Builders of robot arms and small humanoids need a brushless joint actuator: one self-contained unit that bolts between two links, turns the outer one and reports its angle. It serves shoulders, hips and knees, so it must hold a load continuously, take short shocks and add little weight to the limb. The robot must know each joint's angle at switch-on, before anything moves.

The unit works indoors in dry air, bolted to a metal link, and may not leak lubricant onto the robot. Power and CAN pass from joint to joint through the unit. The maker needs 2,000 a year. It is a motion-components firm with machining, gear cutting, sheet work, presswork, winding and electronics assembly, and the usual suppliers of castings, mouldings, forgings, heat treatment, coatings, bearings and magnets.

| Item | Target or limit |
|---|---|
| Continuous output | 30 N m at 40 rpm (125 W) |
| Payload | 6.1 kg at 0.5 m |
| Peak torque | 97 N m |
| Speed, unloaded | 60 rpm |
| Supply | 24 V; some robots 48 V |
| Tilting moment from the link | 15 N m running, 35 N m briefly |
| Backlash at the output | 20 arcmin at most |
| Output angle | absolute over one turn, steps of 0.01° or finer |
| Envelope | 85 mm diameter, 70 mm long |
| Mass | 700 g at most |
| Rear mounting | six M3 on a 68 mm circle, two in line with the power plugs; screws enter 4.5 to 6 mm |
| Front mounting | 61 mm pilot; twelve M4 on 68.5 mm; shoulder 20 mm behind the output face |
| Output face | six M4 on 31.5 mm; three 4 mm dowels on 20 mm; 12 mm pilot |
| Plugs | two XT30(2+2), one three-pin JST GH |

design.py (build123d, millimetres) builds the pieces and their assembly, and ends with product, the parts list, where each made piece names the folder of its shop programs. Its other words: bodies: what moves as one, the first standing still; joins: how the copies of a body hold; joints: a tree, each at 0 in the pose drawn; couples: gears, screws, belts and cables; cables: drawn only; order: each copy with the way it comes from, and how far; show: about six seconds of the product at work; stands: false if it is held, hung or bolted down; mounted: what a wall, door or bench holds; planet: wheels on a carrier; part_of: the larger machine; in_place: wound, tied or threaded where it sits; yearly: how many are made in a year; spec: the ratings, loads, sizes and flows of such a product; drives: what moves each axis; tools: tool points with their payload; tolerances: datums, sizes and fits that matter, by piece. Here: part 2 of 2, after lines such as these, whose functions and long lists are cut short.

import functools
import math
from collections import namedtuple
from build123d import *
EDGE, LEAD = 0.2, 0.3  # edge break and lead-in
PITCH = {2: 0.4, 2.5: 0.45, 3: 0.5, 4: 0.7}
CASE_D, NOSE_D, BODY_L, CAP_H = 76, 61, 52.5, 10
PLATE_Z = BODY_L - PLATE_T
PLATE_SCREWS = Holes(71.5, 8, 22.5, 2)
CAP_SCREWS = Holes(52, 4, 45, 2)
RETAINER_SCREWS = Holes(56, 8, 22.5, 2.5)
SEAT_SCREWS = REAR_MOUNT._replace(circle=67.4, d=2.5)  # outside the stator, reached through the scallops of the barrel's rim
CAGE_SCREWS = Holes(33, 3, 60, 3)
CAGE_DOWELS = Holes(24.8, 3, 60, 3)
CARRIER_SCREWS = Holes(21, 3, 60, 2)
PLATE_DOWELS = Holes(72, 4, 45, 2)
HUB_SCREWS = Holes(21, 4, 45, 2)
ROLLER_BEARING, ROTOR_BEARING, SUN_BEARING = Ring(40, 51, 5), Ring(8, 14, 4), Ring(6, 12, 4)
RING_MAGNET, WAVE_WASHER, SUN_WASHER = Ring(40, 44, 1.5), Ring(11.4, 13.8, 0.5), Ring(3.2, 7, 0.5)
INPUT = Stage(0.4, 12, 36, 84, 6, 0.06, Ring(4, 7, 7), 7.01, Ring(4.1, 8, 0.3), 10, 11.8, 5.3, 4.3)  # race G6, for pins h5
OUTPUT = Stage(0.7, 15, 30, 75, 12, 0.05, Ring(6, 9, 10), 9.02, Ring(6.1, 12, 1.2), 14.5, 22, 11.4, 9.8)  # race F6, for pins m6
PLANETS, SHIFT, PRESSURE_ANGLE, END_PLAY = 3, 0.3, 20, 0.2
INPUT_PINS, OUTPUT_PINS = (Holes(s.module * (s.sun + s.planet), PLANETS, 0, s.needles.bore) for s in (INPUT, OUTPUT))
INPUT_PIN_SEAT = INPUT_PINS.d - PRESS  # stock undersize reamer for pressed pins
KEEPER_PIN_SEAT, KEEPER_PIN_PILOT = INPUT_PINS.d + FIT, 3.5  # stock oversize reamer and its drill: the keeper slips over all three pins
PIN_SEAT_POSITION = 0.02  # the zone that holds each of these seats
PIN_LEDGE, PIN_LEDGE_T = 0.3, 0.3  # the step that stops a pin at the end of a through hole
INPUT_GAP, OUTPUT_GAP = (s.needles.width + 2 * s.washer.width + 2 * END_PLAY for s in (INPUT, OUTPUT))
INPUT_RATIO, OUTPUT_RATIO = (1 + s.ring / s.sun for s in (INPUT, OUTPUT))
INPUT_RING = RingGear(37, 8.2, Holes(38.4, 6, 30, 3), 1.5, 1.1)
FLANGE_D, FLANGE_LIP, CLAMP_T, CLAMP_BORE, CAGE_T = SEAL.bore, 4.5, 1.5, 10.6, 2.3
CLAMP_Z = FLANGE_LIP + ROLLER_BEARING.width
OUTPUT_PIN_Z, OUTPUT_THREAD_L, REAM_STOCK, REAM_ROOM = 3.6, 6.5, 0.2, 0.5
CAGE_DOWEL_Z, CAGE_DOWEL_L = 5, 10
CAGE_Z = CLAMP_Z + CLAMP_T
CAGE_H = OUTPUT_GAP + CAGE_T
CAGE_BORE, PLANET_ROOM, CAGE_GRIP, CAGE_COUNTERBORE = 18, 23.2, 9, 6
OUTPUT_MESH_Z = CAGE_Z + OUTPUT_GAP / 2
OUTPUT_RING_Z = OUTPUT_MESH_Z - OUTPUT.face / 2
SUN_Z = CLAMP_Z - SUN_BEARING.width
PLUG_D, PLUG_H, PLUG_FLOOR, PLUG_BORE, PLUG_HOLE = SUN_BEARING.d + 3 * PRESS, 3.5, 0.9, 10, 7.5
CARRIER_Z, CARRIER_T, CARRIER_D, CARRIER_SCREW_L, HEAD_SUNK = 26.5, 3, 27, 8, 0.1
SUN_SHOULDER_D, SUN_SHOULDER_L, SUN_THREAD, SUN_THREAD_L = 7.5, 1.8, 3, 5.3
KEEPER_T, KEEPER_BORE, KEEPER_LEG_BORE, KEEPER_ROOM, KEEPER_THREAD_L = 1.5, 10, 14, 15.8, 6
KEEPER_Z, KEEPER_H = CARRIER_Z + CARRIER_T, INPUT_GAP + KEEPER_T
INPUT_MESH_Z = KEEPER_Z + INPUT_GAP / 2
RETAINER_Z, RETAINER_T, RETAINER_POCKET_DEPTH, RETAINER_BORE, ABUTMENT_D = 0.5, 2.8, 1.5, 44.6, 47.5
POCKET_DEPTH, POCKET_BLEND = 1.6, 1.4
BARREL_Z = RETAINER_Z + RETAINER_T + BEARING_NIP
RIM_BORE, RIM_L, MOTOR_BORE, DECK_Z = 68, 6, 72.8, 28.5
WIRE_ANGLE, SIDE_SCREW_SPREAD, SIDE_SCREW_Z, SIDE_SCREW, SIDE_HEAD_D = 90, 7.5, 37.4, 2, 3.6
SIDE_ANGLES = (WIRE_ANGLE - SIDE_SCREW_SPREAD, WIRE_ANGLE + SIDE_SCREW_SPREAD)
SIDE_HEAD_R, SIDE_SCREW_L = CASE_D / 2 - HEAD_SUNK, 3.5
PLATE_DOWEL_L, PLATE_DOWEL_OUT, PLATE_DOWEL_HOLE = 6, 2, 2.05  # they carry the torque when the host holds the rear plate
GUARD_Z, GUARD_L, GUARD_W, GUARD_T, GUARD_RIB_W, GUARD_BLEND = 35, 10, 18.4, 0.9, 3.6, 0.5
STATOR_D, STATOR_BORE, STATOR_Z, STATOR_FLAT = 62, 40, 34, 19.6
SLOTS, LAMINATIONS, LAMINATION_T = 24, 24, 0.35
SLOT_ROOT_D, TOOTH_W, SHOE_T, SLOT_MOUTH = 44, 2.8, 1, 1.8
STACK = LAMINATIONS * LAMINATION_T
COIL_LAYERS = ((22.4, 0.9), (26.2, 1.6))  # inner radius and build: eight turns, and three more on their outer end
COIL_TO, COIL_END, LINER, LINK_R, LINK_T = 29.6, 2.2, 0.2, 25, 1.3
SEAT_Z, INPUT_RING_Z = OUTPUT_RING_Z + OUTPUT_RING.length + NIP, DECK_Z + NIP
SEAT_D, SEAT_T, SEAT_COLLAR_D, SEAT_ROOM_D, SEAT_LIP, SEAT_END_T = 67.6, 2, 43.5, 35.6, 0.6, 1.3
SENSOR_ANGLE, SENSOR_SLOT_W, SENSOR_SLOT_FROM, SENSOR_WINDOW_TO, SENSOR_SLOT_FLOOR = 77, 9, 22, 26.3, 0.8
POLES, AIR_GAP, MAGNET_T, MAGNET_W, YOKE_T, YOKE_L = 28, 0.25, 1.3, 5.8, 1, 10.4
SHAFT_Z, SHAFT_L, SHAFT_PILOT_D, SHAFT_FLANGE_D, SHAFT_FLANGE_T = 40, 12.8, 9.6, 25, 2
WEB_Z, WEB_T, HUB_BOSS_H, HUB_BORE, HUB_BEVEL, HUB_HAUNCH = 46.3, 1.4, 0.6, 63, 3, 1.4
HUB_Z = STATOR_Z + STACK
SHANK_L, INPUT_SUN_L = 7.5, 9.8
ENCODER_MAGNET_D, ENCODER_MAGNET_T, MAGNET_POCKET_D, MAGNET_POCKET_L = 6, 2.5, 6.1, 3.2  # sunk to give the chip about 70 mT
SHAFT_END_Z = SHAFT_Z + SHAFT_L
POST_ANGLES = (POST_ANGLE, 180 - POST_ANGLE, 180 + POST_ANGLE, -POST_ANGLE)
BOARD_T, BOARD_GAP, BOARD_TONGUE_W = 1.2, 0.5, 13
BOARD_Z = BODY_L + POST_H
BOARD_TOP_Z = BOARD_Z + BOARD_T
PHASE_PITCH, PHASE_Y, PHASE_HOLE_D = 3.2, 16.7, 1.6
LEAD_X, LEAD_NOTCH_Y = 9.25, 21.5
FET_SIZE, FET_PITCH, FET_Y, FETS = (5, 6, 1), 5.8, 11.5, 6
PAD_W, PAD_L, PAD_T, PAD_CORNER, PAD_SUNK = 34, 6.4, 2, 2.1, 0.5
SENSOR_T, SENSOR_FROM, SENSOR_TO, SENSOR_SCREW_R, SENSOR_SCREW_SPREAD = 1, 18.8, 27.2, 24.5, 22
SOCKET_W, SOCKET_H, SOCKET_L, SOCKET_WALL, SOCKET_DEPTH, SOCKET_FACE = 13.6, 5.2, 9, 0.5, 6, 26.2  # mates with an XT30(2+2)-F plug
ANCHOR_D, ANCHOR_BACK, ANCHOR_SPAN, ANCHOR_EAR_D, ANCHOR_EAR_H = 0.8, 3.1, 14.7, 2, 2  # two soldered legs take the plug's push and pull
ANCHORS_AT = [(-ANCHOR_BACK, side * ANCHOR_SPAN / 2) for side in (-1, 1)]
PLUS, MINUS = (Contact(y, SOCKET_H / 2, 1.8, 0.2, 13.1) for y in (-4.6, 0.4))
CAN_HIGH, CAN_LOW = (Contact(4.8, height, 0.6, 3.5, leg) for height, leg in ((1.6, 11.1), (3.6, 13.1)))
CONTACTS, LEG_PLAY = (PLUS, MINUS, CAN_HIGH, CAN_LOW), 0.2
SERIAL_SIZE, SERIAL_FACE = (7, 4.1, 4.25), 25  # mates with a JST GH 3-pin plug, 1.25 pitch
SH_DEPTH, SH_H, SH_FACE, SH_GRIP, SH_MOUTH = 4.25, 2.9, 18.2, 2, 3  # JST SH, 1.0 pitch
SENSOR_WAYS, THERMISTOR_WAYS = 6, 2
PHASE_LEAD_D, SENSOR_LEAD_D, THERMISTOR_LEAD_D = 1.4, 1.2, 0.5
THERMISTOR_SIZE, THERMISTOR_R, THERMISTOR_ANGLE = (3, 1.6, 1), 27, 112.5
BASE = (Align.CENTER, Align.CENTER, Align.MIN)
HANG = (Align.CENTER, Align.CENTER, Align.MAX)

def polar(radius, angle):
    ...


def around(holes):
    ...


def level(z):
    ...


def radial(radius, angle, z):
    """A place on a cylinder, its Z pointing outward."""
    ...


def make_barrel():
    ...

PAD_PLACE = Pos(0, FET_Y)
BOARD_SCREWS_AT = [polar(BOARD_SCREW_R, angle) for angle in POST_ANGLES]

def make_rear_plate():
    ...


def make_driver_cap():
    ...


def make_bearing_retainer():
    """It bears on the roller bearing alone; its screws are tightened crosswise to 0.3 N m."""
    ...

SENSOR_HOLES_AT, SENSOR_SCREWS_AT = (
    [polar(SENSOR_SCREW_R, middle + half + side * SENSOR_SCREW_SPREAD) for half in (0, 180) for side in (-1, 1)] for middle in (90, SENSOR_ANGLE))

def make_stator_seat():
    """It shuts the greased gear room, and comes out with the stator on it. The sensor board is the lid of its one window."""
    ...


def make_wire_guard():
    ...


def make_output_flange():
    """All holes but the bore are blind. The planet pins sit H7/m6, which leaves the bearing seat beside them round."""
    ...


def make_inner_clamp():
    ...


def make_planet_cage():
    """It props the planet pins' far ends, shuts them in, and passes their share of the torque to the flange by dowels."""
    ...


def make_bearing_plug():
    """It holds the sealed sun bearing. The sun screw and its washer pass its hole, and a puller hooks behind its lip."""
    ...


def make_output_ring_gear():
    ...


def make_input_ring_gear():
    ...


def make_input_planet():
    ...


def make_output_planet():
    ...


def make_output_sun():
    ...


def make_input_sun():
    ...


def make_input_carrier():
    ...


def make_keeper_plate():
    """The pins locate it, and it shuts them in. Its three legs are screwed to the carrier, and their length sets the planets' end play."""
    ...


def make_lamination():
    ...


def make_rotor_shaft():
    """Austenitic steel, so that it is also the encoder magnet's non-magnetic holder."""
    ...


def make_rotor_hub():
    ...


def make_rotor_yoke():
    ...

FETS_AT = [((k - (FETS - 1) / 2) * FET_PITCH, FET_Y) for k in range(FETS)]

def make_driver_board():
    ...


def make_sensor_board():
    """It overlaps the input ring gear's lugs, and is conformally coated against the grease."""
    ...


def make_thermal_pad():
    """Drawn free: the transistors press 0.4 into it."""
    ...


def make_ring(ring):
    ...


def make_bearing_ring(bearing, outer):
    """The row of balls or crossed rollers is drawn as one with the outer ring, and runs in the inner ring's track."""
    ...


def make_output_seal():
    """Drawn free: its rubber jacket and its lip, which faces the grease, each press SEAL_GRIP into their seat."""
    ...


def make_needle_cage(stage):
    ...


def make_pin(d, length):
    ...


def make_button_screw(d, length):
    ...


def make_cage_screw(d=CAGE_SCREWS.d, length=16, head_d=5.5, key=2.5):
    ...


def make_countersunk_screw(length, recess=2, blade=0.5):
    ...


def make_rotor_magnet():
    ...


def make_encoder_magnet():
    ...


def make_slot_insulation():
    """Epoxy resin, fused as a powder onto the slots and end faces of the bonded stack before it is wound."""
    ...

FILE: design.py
def make_winding():
    """One coil on each tooth, joined in star by the links that run round the front."""
    with BuildPart() as coil:
        for start, build in COIL_LAYERS:
            with BuildSketch(Plane.YZ.offset(start)), Locations((0, STACK / 2)):
                RectangleRounded(TOOTH_W + 2 * (LINER + build), STACK + 2 * COIL_END, COIL_END - EDGE)
                Rectangle(TOOTH_W + 2 * LINER, STACK + 2 * LINER, mode=Mode.SUBTRACT)
            extrude(amount=COIL_TO - start)
    with BuildPart() as winding:
        with BuildSketch(level(EDGE - COIL_END)):
            Circle(LINK_R)
            Circle(LINK_R - LINK_T, mode=Mode.SUBTRACT)
        extrude(amount=LINK_T)
        with PolarLocations(0, SLOTS, 180 / SLOTS):
            add(coil.part)
    return winding.part


def make_block(size):
    with BuildPart() as block:
        Box(*size, align=BASE)
        chamfer(block.edges().filter_by(Axis.Z), EDGE)
    return block.part


def make_power_socket():
    """The mouth is at x = 0 and faces +X; a rib between power and bus contacts keys the plug."""
    with BuildPart() as socket:
        with BuildSketch(Plane.YZ), Locations((0, SOCKET_H / 2)):
            RectangleRounded(SOCKET_W, SOCKET_H, 2 * SOCKET_WALL)
        extrude(amount=-SOCKET_L)
        with Locations(*ANCHORS_AT):
            Cylinder(ANCHOR_EAR_D / 2, ANCHOR_EAR_H, align=BASE)
            Hole(ANCHOR_D / 2)
        with BuildSketch(Plane.YZ):
            with Locations((0, SOCKET_H / 2)):
                RectangleRounded(SOCKET_W - 2 * SOCKET_WALL, SOCKET_H - 2 * SOCKET_WALL, SOCKET_WALL)
            with Locations(((MINUS.y + CAN_HIGH.y + SOCKET_WALL) / 2, SOCKET_WALL)):
                Rectangle(SOCKET_WALL, 2 * SOCKET_WALL, mode=Mode.SUBTRACT)
        extrude(amount=-SOCKET_DEPTH, mode=Mode.SUBTRACT)
        with BuildSketch(Plane.YZ):
            for contact in CONTACTS:
                with Locations((contact.y, contact.height)):
                    Circle(contact.d / 2)
        extrude(amount=-SOCKET_L, mode=Mode.SUBTRACT)
    return socket.part


def make_socket_anchor():
    with BuildPart() as anchor:
        with Locations(level(ANCHOR_EAR_H)):
            Cylinder(ANCHOR_D / 2, ANCHOR_EAR_H + BOARD_T + LEAD, align=HANG)
    return anchor.part


def make_contact(pin):
    """A pin whose leg is bent down through the board; the power pins are slit crosswise to spring."""
    with BuildPart() as contact:
        with BuildLine(Plane.XZ):
            FilletPolyline((-pin.setback, pin.height), (-pin.leg, pin.height), (-pin.leg, -BOARD_T - LEAD), radius=0.8 * pin.d)
        with BuildSketch(Plane.YZ.offset(-pin.setback)), Locations((0, pin.height)):
            Circle(pin.d / 2)
        sweep()
        fillet(contact.edges().sort_by(Axis.X)[-1], pin.d / 3)
        if pin == PLUS:
            with Locations(*[Location((0, 0, pin.height), (turn, 0, 0)) for turn in (0, 90)]):
                Box(SOCKET_L, EDGE, SOCKET_H, mode=Mode.SUBTRACT)
    return contact.part


def make_signal_socket(width, depth, height):
    """The mouth is at y = 0 and faces +Y; it lies off centre, so that the plug fits one way up."""
    with BuildPart() as socket:
        Box(width, depth, height, align=(Align.CENTER, Align.MAX, Align.MIN))
        with Locations((0, 0, LEAD)):
            Box(width - 2, SH_MOUTH, height - 1, align=(Align.CENTER, Align.MAX, Align.MIN), mode=Mode.SUBTRACT)
    return socket.part


def make_signal_plug(ways):
    with BuildPart() as plug:
        with Locations((0, 0, LEAD)):
            Box(ways + 1, SH_MOUTH, SH_H - 1, align=(Align.CENTER, Align.MAX, Align.MIN))
            Box(ways + 3, SH_GRIP, SH_H - LEAD, align=(Align.CENTER, Align.MIN, Align.MIN))
    return plug.part


# ---------------------------------------------------------------- Assembly

def at(z, x=0, y=0, turn=0):
    return Location((0, 0, CASE_D / 2), (90, 0, 0)) * Pos(x, y, z) * Rot(0, 0, turn)


def circle_of(holes, z):
    return [at(z) * place for place in around(holes).local_locations]


def point(x, y, z):
    return [x, -z, CASE_D / 2 + y]


FLIP = Rot(0, 180, 0)
SOCKET_PLACES = [at(BOARD_TOP_Z, turn=turn) * Pos(SOCKET_FACE, 0, 0) for turn in (0, 180)]

if __name__ == "__main__":
    once = functools.cache(lambda make, *sizes: make(*sizes))
    assembly = Compound(children=[
        at(BARREL_Z) * make_barrel(),  # Barrel-1
        at(PLATE_Z) * make_rear_plate(),  # Rear plate-1
        *[place * once(make_pin, PLATE_DOWELS.d, PLATE_DOWEL_L) for place in circle_of(PLATE_DOWELS, PLATE_Z + PLATE_DOWEL_OUT - PLATE_DOWEL_L)],  # Plate dowel
        at(BODY_L) * make_driver_cap(),  # Driver cap-1
        at(RETAINER_Z) * make_bearing_retainer(),  # Bearing retainer-1
        at(SEAT_Z) * make_stator_seat(),  # Stator seat-1
        at(GUARD_Z) * make_wire_guard(),  # Wire guard-1
        at(RETAINER_Z) * make_output_seal(),  # Output seal-1
        *[place * once(make_button_screw, 2, 5) for place in circle_of(PLATE_SCREWS, BODY_L - POCKET_DEPTH)],  # Plate screw
        *[place * once(make_button_screw, 2, 12) for place in circle_of(CAP_SCREWS, BODY_L + CAP_H - POCKET_DEPTH)],  # Cap screw
        *[place * FLIP * once(make_button_screw, 2.5, 6) for place in circle_of(RETAINER_SCREWS, RETAINER_Z + RETAINER_POCKET_DEPTH)],  # Retainer screw
        *[place * once(make_button_screw, 2.5, 6) for place in circle_of(SEAT_SCREWS, DECK_Z + SEAT_T)],  # Seat screw
        *[at(0) * radial(SIDE_HEAD_R, angle, SIDE_SCREW_Z) * once(make_countersunk_screw, SIDE_SCREW_L) for angle in SIDE_ANGLES],  # Side screw
        at(0) * make_output_flange(),  # Output flange-1
        at(FLANGE_LIP) * make_bearing_ring(ROLLER_BEARING, True),  # Roller bearing outer-1
        at(FLANGE_LIP) * make_bearing_ring(ROLLER_BEARING, False),  # Roller bearing inner-1
        at(CLAMP_Z) * make_inner_clamp(),  # Inner clamp-1
        at(CAGE_Z) * make_planet_cage(),  # Planet cage-1
        *[place * once(make_pin, CAGE_DOWELS.d, CAGE_DOWEL_L) for place in circle_of(CAGE_DOWELS, CAGE_DOWEL_Z)],  # Cage dowel
        *[place * once(make_cage_screw) for place in circle_of(CAGE_SCREWS, CAGE_Z + CAGE_GRIP)],  # Cage screw
        at(CAGE_Z + CAGE_H - RING_MAGNET.width) * make_ring(RING_MAGNET),  # Ring magnet-1
        at(OUTPUT_RING_Z) * make_output_ring_gear(),  # Output ring gear-1
        *[place * Rot(0, 0, 180 / OUTPUT.planet) * once(make_output_planet) for place in circle_of(OUTPUT_PINS, OUTPUT_MESH_Z)],  # Output planet
        *[place * once(make_pin, OUTPUT_PINS.d, OUTPUT.pin_l) for place in circle_of(OUTPUT_PINS, OUTPUT_PIN_Z)],  # Output pin
        *[place * once(make_needle_cage, OUTPUT) for place in circle_of(OUTPUT_PINS, OUTPUT_MESH_Z - OUTPUT.needles.width / 2)],  # Output needles
        *[place * once(make_ring, OUTPUT.washer) for z in (CAGE_Z, CAGE_Z + OUTPUT_GAP - OUTPUT.washer.width) for place in circle_of(OUTPUT_PINS, z)],  # Output washer
        at(SUN_Z) * make_output_sun(),  # Output sun-1
        at(SUN_Z) * make_bearing_ring(SUN_BEARING, True),  # Sun bearing outer-1
        at(SUN_Z) * make_bearing_ring(SUN_BEARING, False),  # Sun bearing inner-1
        at(SUN_Z - SUN_WASHER.width) * make_ring(SUN_WASHER),  # Sun washer-1
        at(SUN_Z - SUN_WASHER.width) * FLIP * make_button_screw(SUN_THREAD, 5),  # Sun screw-1
        at(SUN_Z - PLUG_H) * make_bearing_plug(),  # Bearing plug-1
        at(CARRIER_Z) * make_input_carrier(),  # Input carrier-1
        at(KEEPER_Z) * make_keeper_plate(),  # Keeper plate-1
        *[place * FLIP * once(make_countersunk_screw, CARRIER_SCREW_L) for place in circle_of(CARRIER_SCREWS, CARRIER_Z + HEAD_SUNK)],  # Carrier screw
        at(INPUT_RING_Z + INPUT_RING.length) * FLIP * make_input_ring_gear(),  # Input ring gear-1
        *[place * Rot(0, 0, 180 / INPUT.planet) * once(make_input_planet) for place in circle_of(INPUT_PINS, INPUT_MESH_Z)],  # Input planet
        *[place * once(make_pin, INPUT_PINS.d, INPUT.pin_l) for place in circle_of(INPUT_PINS, CARRIER_Z + PIN_LEDGE_T)],  # Input pin
        *[place * once(make_needle_cage, INPUT) for place in circle_of(INPUT_PINS, INPUT_MESH_Z - INPUT.needles.width / 2)],  # Input needles
        *[place * once(make_ring, INPUT.washer) for z in (KEEPER_Z, KEEPER_Z + INPUT_GAP - INPUT.washer.width) for place in circle_of(INPUT_PINS, z)],  # Input washer
        at(SHAFT_Z - INPUT_SUN_L) * make_input_sun(),  # Input sun-1
        at(SHAFT_Z) * make_rotor_shaft(),  # Rotor shaft-1
        at(HUB_Z) * make_rotor_hub(),  # Rotor hub-1
        at(STATOR_Z) * make_rotor_yoke(),  # Rotor yoke-1
        *[at(STATOR_Z, turn=k * 360 / POLES) * once(make_rotor_magnet) for k in range(POLES)],  # Rotor magnet
        *[place * once(make_button_screw, 2, 4) for place in circle_of(HUB_SCREWS, WEB_Z + WEB_T + HUB_BOSS_H)],  # Hub screw
        at(SHAFT_END_Z - MAGNET_POCKET_L) * make_encoder_magnet(),  # Encoder magnet-1
        *[at(z) * once(make_bearing_ring, ROTOR_BEARING, True) for z in (SHAFT_Z, SHAFT_END_Z - ROTOR_BEARING.width)],  # Rotor bearing outer
        *[at(z) * once(make_bearing_ring, ROTOR_BEARING, False) for z in (SHAFT_Z, SHAFT_END_Z - ROTOR_BEARING.width)],  # Rotor bearing inner
        at(SHAFT_END_Z) * make_ring(WAVE_WASHER),  # Wave washer-1
        *[at(STATOR_Z + k * LAMINATION_T) * once(make_lamination) for k in range(LAMINATIONS)],  # Stator lamination
        at(STATOR_Z) * make_slot_insulation(),  # Slot insulation-1
        at(STATOR_Z) * make_winding(),  # Stator winding-1
        at(STATOR_Z - COIL_END, *polar(THERMISTOR_R, THERMISTOR_ANGLE), THERMISTOR_ANGLE) * FLIP * make_block(THERMISTOR_SIZE),  # Thermistor-1
        at(DECK_Z, turn=SENSOR_ANGLE - 90) * FLIP * make_sensor_board(),  # Sensor board-1
        *[at(DECK_Z - SENSOR_T, x, y) * FLIP * once(make_button_screw, 2, 3) for x, y in SENSOR_SCREWS_AT],  # Sensor screw
        at(BOARD_Z) * make_driver_board(),  # Driver board-1
        *[at(BOARD_TOP_Z, x, y) * once(make_button_screw, 2, 5) for x, y in BOARD_SCREWS_AT],  # Board screw
        *[at(BOARD_Z, x, y) * FLIP * once(make_block, FET_SIZE) for x, y in FETS_AT],  # Transistor
        at(BODY_L - PAD_SUNK) * PAD_PLACE * make_thermal_pad(),  # Thermal pad-1
        *[place * once(make_power_socket) for place in SOCKET_PLACES],  # Power socket
        *[place * Pos(x, y) * once(make_socket_anchor) for place in SOCKET_PLACES for x, y in ANCHORS_AT],  # Socket anchor
        *[place * Pos(0, pole.y, 0) * once(make_contact, PLUS) for place in SOCKET_PLACES for pole in (PLUS, MINUS)],  # Power contact
        *[place * Pos(0, CAN_HIGH.y, 0) * once(make_contact, CAN_HIGH) for place in SOCKET_PLACES],  # CAN high contact
        *[place * Pos(0, CAN_LOW.y, 0) * once(make_contact, CAN_LOW) for place in SOCKET_PLACES],  # CAN low contact
        at(BOARD_TOP_Z, 0, -SERIAL_FACE, 180) * make_signal_socket(*SERIAL_SIZE),  # Serial socket-1
        at(BOARD_TOP_Z, LEAD_X, SH_FACE) * make_signal_socket(SENSOR_WAYS + 3, SH_DEPTH, SH_H),  # Sensor socket-1
        at(BOARD_TOP_Z, LEAD_X, SH_FACE) * make_signal_plug(SENSOR_WAYS),  # Sensor plug-1
        at(BOARD_TOP_Z, -LEAD_X, SH_FACE) * make_signal_socket(THERMISTOR_WAYS + 3, SH_DEPTH, SH_H),  # Thermistor socket-1
        at(BOARD_TOP_Z, -LEAD_X, SH_FACE) * make_signal_plug(THERMISTOR_WAYS),  # Thermistor plug-1
    ])


# ---------------------------------------------------------------- Product

FRONT, REAR, UP, DOWN = [0, 1, 0], [0, -1, 0], [0, 0, 1], [0, 0, -1]
BLACK, CLEAR, HARD_COAT = "#24272d anodised aluminium", "#c8cacd anodised aluminium", "#6f716e anodised aluminium"
ALUMINIUM, HARD_ALUMINIUM = "aluminium 6061-T6", "aluminium 7075-T6"
GEAR_STEEL, RACE_STEEL, RING_STEEL = "case-hardening steel 16MnCr5", "bearing steel 100Cr6", "alloy steel 42CrMo4"
CORE_STEEL = "electrical steel M270-35A"
ROLLER_NAME = "crossed roller bearing CRBT405A 40x51x5"  # the link may tilt it with 20 N m in steady running and 40 N m at most
ROTOR_BEARING_NAME, SUN_BEARING_NAME = "ball bearing MR148ZZ 8x14x4", "ball bearing MR126-2RS 6x12x4"
SOCKET_NAME = "XT30PW(2+2)-M power and CAN socket, 15 A, 30 A peak"
EACH_PLANET = range(1, PLANETS + 1)
BEND_R, CHANNEL_Z = 4.3, PLATE_Z + 0.6  # the leads' bends and their level in the rear plate's channel
PHASE_RISE_Y, SIGNAL_RISE_Y, SIGNAL_WALL_X = 25.1, 23.5, 8  # where they pass the board, and the guard's ribs


def copies(name, last, first=1):
    return [f"{name}-{k}" for k in range(first, last + 1)]


def put(names, way=REAR, travel=70):
    return {"put": [names] if isinstance(names, str) else names, "from": way, "travel": travel}


def made(folder, material, finish):
    return {"folder": folder, "material": material, "finish": finish}


def bought(name, material, finish, **more):
    return {"bought": name, "material": material, "finish": finish, **more}


def m2_screw(kind, length, finish="blackened steel", head=0):
    thread = {"male": True, "d": 2, "pitch": PITCH[2], "from": [0, 0, -head], "to": [0, 0, -length]}
    return bought(f"{kind} screw M2x{length}", "steel", finish, threads=[thread])


def up_the_wall(x, d, start_z):
    """A lead's way outward ahead of the rotor, along the barrel behind the guard, and inward in the rear plate."""
    y = math.sqrt((MOTOR_BORE / 2 - d / 2 - 0.05) ** 2 - x ** 2)
    return [["case", point(x, y - BEND_R, start_z), UP], ["case", point(x, y, start_z + BEND_R), REAR],
            ["case", point(x, y, CHANNEL_Z - BEND_R), REAR], ["case", point(x, y - BEND_R, CHANNEL_Z), DOWN]]


def phase_lead(k, colour):
    """It rises through the board's open notch and loops over into its hole, so that it is fitted and soldered from above."""
    x, z, hole_x, loop_r = k * (PHASE_LEAD_D + 0.05), STATOR_Z - COIL_END - 0.5, k * PHASE_PITCH, (PHASE_RISE_Y - PHASE_Y) / 2
    return {"d": PHASE_LEAD_D, "finish": f"{colour} plastic", "through": [
        ["case", point(x, LINK_R, z), UP], *up_the_wall(x, PHASE_LEAD_D, z),
        *[["case", point(hole_x, PHASE_RISE_Y, height), REAR] for height in (CHANNEL_Z + BEND_R, BOARD_TOP_Z)],
        ["case", point(hole_x, PHASE_Y + loop_r, BOARD_TOP_Z + loop_r), DOWN], ["case", point(hole_x, PHASE_Y, BOARD_TOP_Z), FRONT]]}


def signal_lead(start, x, plug_x, d, colour):
    return {"d": d, "finish": f"{colour} plastic", "through": [
        ["case", point(*start), UP], *up_the_wall(x, d, start[2]),
        ["case", point(plug_x, SIGNAL_RISE_Y, (CHANNEL_Z + BOARD_TOP_Z + SH_H / 2) / 2), REAR],
        ["case", point(plug_x, SH_FACE + SH_GRIP, BOARD_TOP_Z + SH_H / 2), DOWN]]}


def hinge(name, on, x=0, y=0, z=0):
    return {"name": name, "type": "hinge", "on": on, "moves": name, "at": point(x, y, z), "axis": FRONT}


def pin_seat_tolerances(d, face_z, seat_z):
    """The input pins' three seats, reamed in one set-up. Datums: the face where carrier and keeper meet, and two of the seats."""
    seats = [[*polar(INPUT_PINS.circle / 2, INPUT_PINS.start + k * 360 / PLANETS), seat_z] for k in range(PLANETS)]
    face = [*polar((CARRIER_SCREWS.circle + CARRIER_D) / 4, CARRIER_SCREWS.start), face_z]
    return {"general": "ISO 2768-mK", "datums": [face, *seats[:2]],
            "features": [{"at": seat, "d": d, "size": "H7", "position": PIN_SEAT_POSITION} for seat in seats]}


THERMISTOR_X, THERMISTOR_Y = polar(THERMISTOR_R + THERMISTOR_SIZE[0] / 2, THERMISTOR_ANGLE)

product = {
    "name": "Robot joint actuator, 76 mm, 48:1",
    "yearly": 2000,
    "pieces": {
        "Barrel": made("barrel", ALUMINIUM, BLACK),
        "Rear plate": made("rear_plate", ALUMINIUM, BLACK),
        "Driver cap": made("driver_cap", ALUMINIUM, BLACK),
        "Bearing retainer": made("bearing_retainer", HARD_ALUMINIUM, BLACK),
        "Stator seat": made("stator_seat", ALUMINIUM, CLEAR),
        "Wire guard": made("wire_guard", "aluminium 6063-T6", BLACK),
        "Output flange": made("output_flange", HARD_ALUMINIUM, HARD_COAT),
        "Inner clamp": made("inner_clamp", HARD_ALUMINIUM, "aluminium"),
        "Planet cage": made("planet_cage", HARD_ALUMINIUM, "aluminium"),
        "Bearing plug": made("bearing_plug", HARD_ALUMINIUM, "aluminium"),
        "Output ring gear": made("output_ring_gear", RING_STEEL, "steel"),
        "Output planet": made("output_planet", RACE_STEEL, "steel"),
        "Output sun": made("output_sun", GEAR_STEEL, "steel"),
        "Input carrier": made("input_carrier", RING_STEEL, "steel"),  # plate as sold, tempered to 30 HRC
        "Keeper plate": made("keeper_plate", HARD_ALUMINIUM, "aluminium"),
        "Input ring gear": made("input_ring_gear", RING_STEEL, "steel"),
        "Input planet": made("input_planet", RACE_STEEL, "steel"),
        "Input sun": made("input_sun", GEAR_STEEL, "steel"),
        "Rotor shaft": made("rotor_shaft", "stainless steel 303", "stainless steel"),
        "Rotor hub": made("rotor_hub", ALUMINIUM, "aluminium"),
        "Rotor yoke": made("rotor_yoke", "mild steel S235", "blackened steel"),
        "Stator lamination": made("lamination", CORE_STEEL, "steel"),
        "Driver board": made("driver_board", "FR4", "black plastic"),
        "Sensor board": made("sensor_board", "FR4", "green plastic"),
        "Thermal pad": made("thermal_pad", "silicone", "#7fa6c9 rubber"),
        "Slot insulation": bought("insulating epoxy resin, class H, 0.2 thick", "epoxy resin", "#2f7d5b plastic", grams=2),
        # Only the wire is bought: it is wound in place, 11 turns of 0.5 mm2 a tooth, and the coils are drawn solid
        "Stator winding": bought("motor winding of enamelled copper wire, 24 coils in star, 24 V 11.3 A", "copper", "copper", grams=30),
        "Thermistor": bought("NTC thermistor 10k", "epoxy", "black plastic", grams=0.05),
        "Rotor magnet": bought("NdFeB arc magnet N45SH 5.8x8.4x1.3", "NdFeB", "nickel", grams=0.48),
        "Encoder magnet": bought("NdFeB disc magnet 6x2.5, diametric", "NdFeB", "nickel", grams=0.5),
        "Ring magnet": bought("bonded NdFeB ring magnet 40x44x1.5, diametric", "NdFeB", "dark grey paint", grams=2.4),
        "Roller bearing outer": bought(ROLLER_NAME, "bearing steel", "steel", grams=15),
        "Roller bearing inner": bought(ROLLER_NAME, "bearing steel", "steel", grams=12),
        "Rotor bearing outer": bought(ROTOR_BEARING_NAME, "bearing steel", "steel", grams=1.3),
        "Rotor bearing inner": bought(ROTOR_BEARING_NAME, "bearing steel", "steel", grams=0.8),
        "Sun bearing outer": bought(SUN_BEARING_NAME, "bearing steel", "steel", grams=1.1),
        "Sun bearing inner": bought(SUN_BEARING_NAME, "bearing steel", "steel", grams=0.6),
        "Output needles": bought("needle roller bearing cage K6x9x10 TN", "bearing steel", "steel", grams=1.1),
        "Input needles": bought("needle roller bearing cage K4x7x7 TN", "bearing steel", "steel", grams=0.5),
        "Output pin": bought("hardened ground dowel pin ISO 8734 6m6x22, length 0/-0.2", "bearing steel", "steel"),
        "Input pin": bought("hardened ground pin DIN 5402-3 4x11.8", "bearing steel", "steel"),
        "Cage dowel": bought("hardened ground dowel pin ISO 8734 3m6x10", "bearing steel", "steel"),
        "Plate dowel": bought("hardened ground dowel pin ISO 8734 2m6x6", "bearing steel", "steel"),
        "Output washer": bought("hardened thrust washer DIN 988 6x12x1.2", "spring steel", "steel"),
        "Input washer": bought("hardened thrust washer DIN 988 4x8x0.3", "spring steel", "steel"),
        "Wave washer": bought("wave washer for a 14 mm bearing, 1.0 free, 0.5 fitted", "spring steel", "steel", grams=0.06),  # drawn flat
        "Output seal": bought("rotary shaft lip seal 44x49x2.5, springless", "rubber NBR", "black rubber", grams=1.2),
        "Sun washer": {"bought": "ISO7089 M3"},
        # Every screw is set with medium threadlocker.
        "Sun screw": {"bought": "ISO7380 M3x5"},
        "Cage screw": {"bought": "ISO4762 M3x16", "finish": "blackened steel"},
        "Retainer screw": {"bought": "ISO7380 M2.5x6", "finish": "blackened steel"},
        "Seat screw": {"bought": "ISO7380 M2.5x6", "finish": "blackened steel"},
        "Plate screw": m2_screw("button head socket", 5),
        "Board screw": m2_screw("button head socket", 5),
        "Cap screw": m2_screw("button head socket", 12),
        "Hub screw": m2_screw("button head socket", 4),
        "Sensor screw": m2_screw("button head socket", 3),
        "Side screw": m2_screw("cross recess countersunk", SIDE_SCREW_L, "steel", (SIDE_HEAD_D - SIDE_SCREW) / 2),
        "Carrier screw": m2_screw("cross recess countersunk", CARRIER_SCREW_L, "steel", (SIDE_HEAD_D - SIDE_SCREW) / 2),
        "Transistor": bought("MOSFET BSC035N10NS5 100 V 100 A", "epoxy", "black plastic", grams=0.1),
        "Power socket": bought(SOCKET_NAME, "PA6", "black plastic", grams=0.6),
        "Socket anchor": bought(SOCKET_NAME, "brass", "gold"),
        "Power contact": bought(SOCKET_NAME, "brass", "gold"),
        "CAN high contact": bought(SOCKET_NAME, "brass", "gold"),
        "CAN low contact": bought(SOCKET_NAME, "brass", "gold"),
        "Serial socket": bought("JST GH socket SM03B-GHS-TB", "PA6", "white plastic", grams=0.2),
        "Sensor socket": bought("JST SH 6-way socket and plug", "PA6", "white plastic", grams=0.15),
        "Sensor plug": bought("JST SH 6-way socket and plug", "PA6", "white plastic", grams=0.1),
        "Thermistor socket": bought("JST SH 2-way socket and plug", "PA6", "white plastic", grams=0.08),
        "Thermistor plug": bought("JST SH 2-way socket and plug", "PA6", "white plastic", grams=0.05),
    },

    "bodies": {
        "case": ["Barrel-1"],
        "output": ["Output flange-1", "Roller bearing inner-1", "Inner clamp-1", "Planet cage-1", "Ring magnet-1", "Sun bearing outer-1", "Bearing plug-1",
                   *copies("Cage screw", PLANETS), *copies("Cage dowel", PLANETS), *copies("Output pin", PLANETS),
                   *copies("Output needles", PLANETS), *copies("Output washer", 2 * PLANETS)],
        "input carrier": ["Input carrier-1", "Output sun-1", "Keeper plate-1", "Sun bearing inner-1", "Sun washer-1", "Sun screw-1", *copies("Carrier screw", PLANETS),
                          *copies("Input pin", PLANETS), *copies("Input needles", PLANETS), *copies("Input washer", 2 * PLANETS)],
        "rotor": ["Rotor shaft-1", "Input sun-1", "Rotor hub-1", "Rotor yoke-1", "Encoder magnet-1",
                  *copies("Rotor magnet", POLES), *copies("Hub screw", HUB_SCREWS.count), *copies("Rotor bearing inner", 2)],
        **{f"{stage.lower()} planet {k}": [f"{stage} planet-{k}"] for stage in ("Output", "Input") for k in EACH_PLANET},
    },
    "joins": [
        ["Output ring gear-1", "Barrel-1", "glue"],  # retaining compound takes up the lugs' play
        ["Input ring gear-1", "Stator seat-1", "glue"],  # likewise
        ["Sensor board-1", "Stator seat-1", "glue"],  # neutral-curing (alkoxy) silicone, DOWSIL 3145, round the window, which is then potted over the lead
        ["Output seal-1", "Bearing retainer-1", "press"],
        ["Bearing plug-1", "Output flange-1", "press"],
        ["Ring magnet-1", "Planet cage-1", "glue"],
        *[[pin, "Output flange-1", "press"] for pin in copies("Output pin", PLANETS)],  # lightly; the cage shuts them in
        *[[pin, "Input carrier-1", "press"] for pin in copies("Input pin", PLANETS)],
        ["Output sun-1", "Input carrier-1", "press"],
        ["Input sun-1", "Rotor shaft-1", "glue"],  # retaining compound; the spline carries the torque
        *[[ring, "Rotor shaft-1", "press"] for ring in copies("Rotor bearing inner", 2)],
        *[[screw, "Output flange-1", "glue"] for screw in copies("Cage screw", PLANETS)],  # threadlocker
        *[[screw, "Rotor shaft-1", "glue"] for screw in copies("Hub screw", HUB_SCREWS.count)],  # threadlocker
        *[[screw, "Keeper plate-1", "glue"] for screw in copies("Carrier screw", PLANETS)],  # threadlocker
        ["Sun screw-1", "Output sun-1", "glue"],  # threadlocker
        ["Encoder magnet-1", "Rotor shaft-1", "glue"],
        ["Rotor yoke-1", "Rotor hub-1", "glue"],
        *[[magnet, "Rotor yoke-1", "glue"] for magnet in copies("Rotor magnet", POLES)],
        ["Stator lamination-1", "Stator seat-1", "glue"],
        *[[f"Stator lamination-{k + 1}", f"Stator lamination-{k}", "glue"] for k in range(1, LAMINATIONS)],
        ["Slot insulation-1", "Stator lamination-1", "glue"],
        ["Stator winding-1", "Slot insulation-1", "glue"],  # varnish
        ["Thermistor-1", "Stator winding-1", "glue"],
        *[[part, "Driver board-1", "solder"] for part in (*copies("Transistor", FETS), *copies("Power socket", 2), "Serial socket-1", "Sensor socket-1", "Thermistor socket-1")],
    ],
    "joints": [
        hinge("output", "case", z=FLANGE_LIP + ROLLER_BEARING.width / 2),
        hinge("input carrier", "output", z=SUN_Z + SUN_BEARING.width / 2),
        hinge("rotor", "case", z=SHAFT_Z + SHAFT_L / 2),
        *[hinge(f"output planet {k}", "output", *polar(OUTPUT_PINS.circle / 2, (k - 1) * 360 / PLANETS), OUTPUT_MESH_Z) for k in EACH_PLANET],
        *[hinge(f"input planet {k}", "input carrier", *polar(INPUT_PINS.circle / 2, (k - 1) * 360 / PLANETS), INPUT_MESH_Z) for k in EACH_PLANET],
    ],
    "couples": [
        {"follows": "input carrier", "drive": "output", "ratio": OUTPUT_RATIO - 1, "between": ["Output sun-1", "Output planet-1"], "planet": True},
        {"follows": "rotor", "drive": "output", "ratio": INPUT_RATIO * OUTPUT_RATIO, "between": ["Input sun-1", "Input planet-1"], "planet": True},
        *[{"follows": f"output planet {k}", "drive": "output", "ratio": -OUTPUT.ring / OUTPUT.planet,
           "between": [f"Output planet-{k}", "Output ring gear-1"], "planet": True} for k in EACH_PLANET],
        *[{"follows": f"input planet {k}", "drive": "output", "ratio": -OUTPUT_RATIO * INPUT.ring / INPUT.planet,
           "between": [f"Input planet-{k}", "Input ring gear-1"], "planet": True} for k in EACH_PLANET],
    ],
    # The speed is the unloaded one; under rated torque it is 240 degrees a second.
    # Rated torque lasts only on a metal link that cools the case to 1.5 K/W or better; the driver trips at 120 C in the winding.
    "drives": [{"joint": "output", "by": ["Stator winding-1", "Rotor yoke-1"], "rated": 30, "peak": 97, "speed": 360, "brake": False}],
    "tools": [{"on": "Output flange-1", "at": point(0, 0, 0), "payload_kg": 6.1}],  # it hangs 0.5 m out on the host's link, where it asks 30 N m
    # Rails: VBUS 24 to 48 V from the host through either power socket, 7 A rated and 16 A peak; the host fuses it, and its stop circuit cuts it.
    #        A 5 kW surge diode keeps it under the transistors' 100 V; the host takes up braking energy on this side of its stop contact.
    #        Above 36 V the host switches it on by a soft start, and it isn't plugged live.
    #        12 V 0.2 A from the step-down converter, for the gate driver; 3.3 V 0.15 A from the second converter, for logic and sensors.
    # Motor: six transistors on the driver board, 11.3 A rated and 38.7 A peak, by three soldered phase leads.
    # Rotor encoder, bridge thermistor, lamps, CAN and serial port: on the driver board. There is no brake and no fan.
    # Output encoder: two opposed pairs of Hall sensors and a 16-bit converter; SPI, by the six-core lead to the sensor plug.
    # Winding thermistor: analogue input, by a pair to the thermistor plug.
    # The phase leads are the winding's own solid wire in glass sleeves: they keep their shape, and the signal leads are laced to them.
    # Neutral-curing (alkoxy) silicone in the rear plate's slot, put in from above, is their grommet and strain relief; it isn't drawn
    "cables": [
        phase_lead(-1, "red"), phase_lead(0, "yellow"), phase_lead(1, "blue"),
        signal_lead((*polar(SENSOR_SCREW_R, SENSOR_ANGLE), DECK_Z + SENSOR_SLOT_FLOOR + SENSOR_LEAD_D / 2), SIGNAL_WALL_X, LEAD_X, SENSOR_LEAD_D, "grey"),
        *[signal_lead((THERMISTOR_X + dx, THERMISTOR_Y, STATOR_Z - COIL_END - 0.5), dx - SIGNAL_WALL_X, dx - LEAD_X, THERMISTOR_LEAD_D, "white") for dx in (-0.4, 0.4)],
    ],
    # Lubricant: 4 g of synthetic lithium-complex EP gear grease, NLGI 2, -40 to 150 C (Mobilith SHC 220), for life; it isn't drawn
    "order": [
        {"put": ["Barrel-1"]},
        {"group": "flange", "steps": [{"put": ["Output flange-1"]}, put(copies("Output pin", PLANETS)), put(copies("Cage dowel", PLANETS)),
                                      put(["Roller bearing inner-1", "Roller bearing outer-1"])]},
        put("@flange", FRONT),
        {"group": "retainer", "steps": [{"put": ["Bearing retainer-1"]}, put("Output seal-1", FRONT)]},  # 0.5 g of grease behind the lip and in the roller bearing
        put("@retainer", FRONT),
        put(copies("Retainer screw", RETAINER_SCREWS.count), FRONT),
        put("Inner clamp-1"),
        put("Output ring gear-1"),
        put(copies("Output washer", PLANETS)),
        put(copies("Output needles", PLANETS)),
        put(copies("Output planet", PLANETS)),  # 2.5 g of grease in the needles, on the washers and in the teeth
        put(copies("Output washer", 2 * PLANETS, PLANETS + 1)),
        put("Planet cage-1"),
        put(copies("Cage screw", PLANETS)),
        put("Ring magnet-1"),
        {"group": "input stage", "steps": [
            {"put": ["Input carrier-1"]}, put("Output sun-1", FRONT), put(copies("Input pin", PLANETS)), put(copies("Input washer", PLANETS)),
            put(copies("Input needles", PLANETS)), put(copies("Input planet", PLANETS)), put(copies("Input washer", 2 * PLANETS, PLANETS + 1)),
            put("Keeper plate-1"), put(copies("Carrier screw", PLANETS), FRONT)]},
        put("@input stage"),  # 1 g of grease, likewise
        put(["Sun bearing inner-1", "Sun bearing outer-1"], FRONT),
        put("Sun washer-1", FRONT),
        put("Sun screw-1", FRONT),
        put("Bearing plug-1", FRONT),
        {"group": "stator", "steps": [
            {"put": ["Stator lamination-1"]}, *map(put, copies("Stator lamination", LAMINATIONS, 2)), {"put": ["Slot insulation-1"], "in_place": "poured"},
            {"put": ["Stator winding-1"], "in_place": "wound"}, put("Thermistor-1", FRONT)]},
        {"group": "seat", "steps": [
            {"put": ["Stator seat-1"]}, put("Input ring gear-1", FRONT), put("Sensor board-1", FRONT),
            put(copies("Sensor screw", len(SENSOR_SCREWS_AT)), FRONT), put("@stator")]},
        put("@seat"),
        put(copies("Seat screw", SEAT_SCREWS.count)),
        put("Wire guard-1"),
        *[put(f"Side screw-{k}", [polar(1, angle)[0], 0, polar(1, angle)[1]], 10) for k, angle in enumerate(SIDE_ANGLES, 1)],
        {"group": "rotor", "steps": [
            {"put": ["Rotor shaft-1"]}, put("Input sun-1", FRONT), put("Encoder magnet-1"), put("Rotor hub-1"), put(copies("Hub screw", HUB_SCREWS.count)),
            put("Rotor yoke-1", FRONT), put(copies("Rotor magnet", POLES), FRONT),
            put(["Rotor bearing inner-1", "Rotor bearing outer-1"], FRONT), put(["Rotor bearing inner-2", "Rotor bearing outer-2"])]},
        put("@rotor"),
        put("Wave washer-1"),
        put(copies("Plate dowel", PLATE_DOWELS.count)),
        put("Rear plate-1"),  # the leads are first formed over a gauge, and stand up through its slot
        put(copies("Plate screw", PLATE_SCREWS.count)),
        put("Thermal pad-1"),
        {"group": "driver", "steps": [
            {"put": ["Driver board-1"]}, put(copies("Transistor", FETS), FRONT),
            *[put([f"Power socket-{k}", *copies("Power contact", 2 * k, 2 * k - 1), *copies("Socket anchor", 2 * k, 2 * k - 1),
                   f"CAN high contact-{k}", f"CAN low contact-{k}"]) for k in (1, 2)],
            put(["Serial socket-1", "Sensor socket-1", "Thermistor socket-1"])]},
        put("@driver"),
        put(copies("Board screw", len(POST_ANGLES))),  # then the phase leads are bent over into their holes and soldered
        put(["Sensor plug-1", "Thermistor plug-1"], UP, 30),
        put("Driver cap-1"),
        put(copies("Cap screw", CAP_SCREWS.count)),
    ],
    "show": [{"move": {"output": 180}, "seconds": 2}, {"move": {"output": -90}, "seconds": 2.5}, {"move": {"output": 0}, "seconds": 1.5}],
    "stands": False,
    "mounted": ["Barrel-1"],
    "part_of": "robot arm",
    "tolerances": {
        "Input carrier": pin_seat_tolerances(INPUT_PIN_SEAT, CARRIER_T, CARRIER_T / 2),
        "Keeper plate": pin_seat_tolerances(KEEPER_PIN_SEAT, 0, INPUT_GAP + KEEPER_T / 2),
    },
    "spec": {
        "size": [CASE_D, BODY_L + CAP_H, CASE_D], "grams": 638, "volts": 24, "watts": 125,
        "loads": [{"joint": "output", "newton_metres": 97}],
        "mates": [["Rear plate-1", "PCD 68"], ["Barrel-1", "PCD 68.5"], ["Output flange-1", "PCD 31.5"]],
    },
}
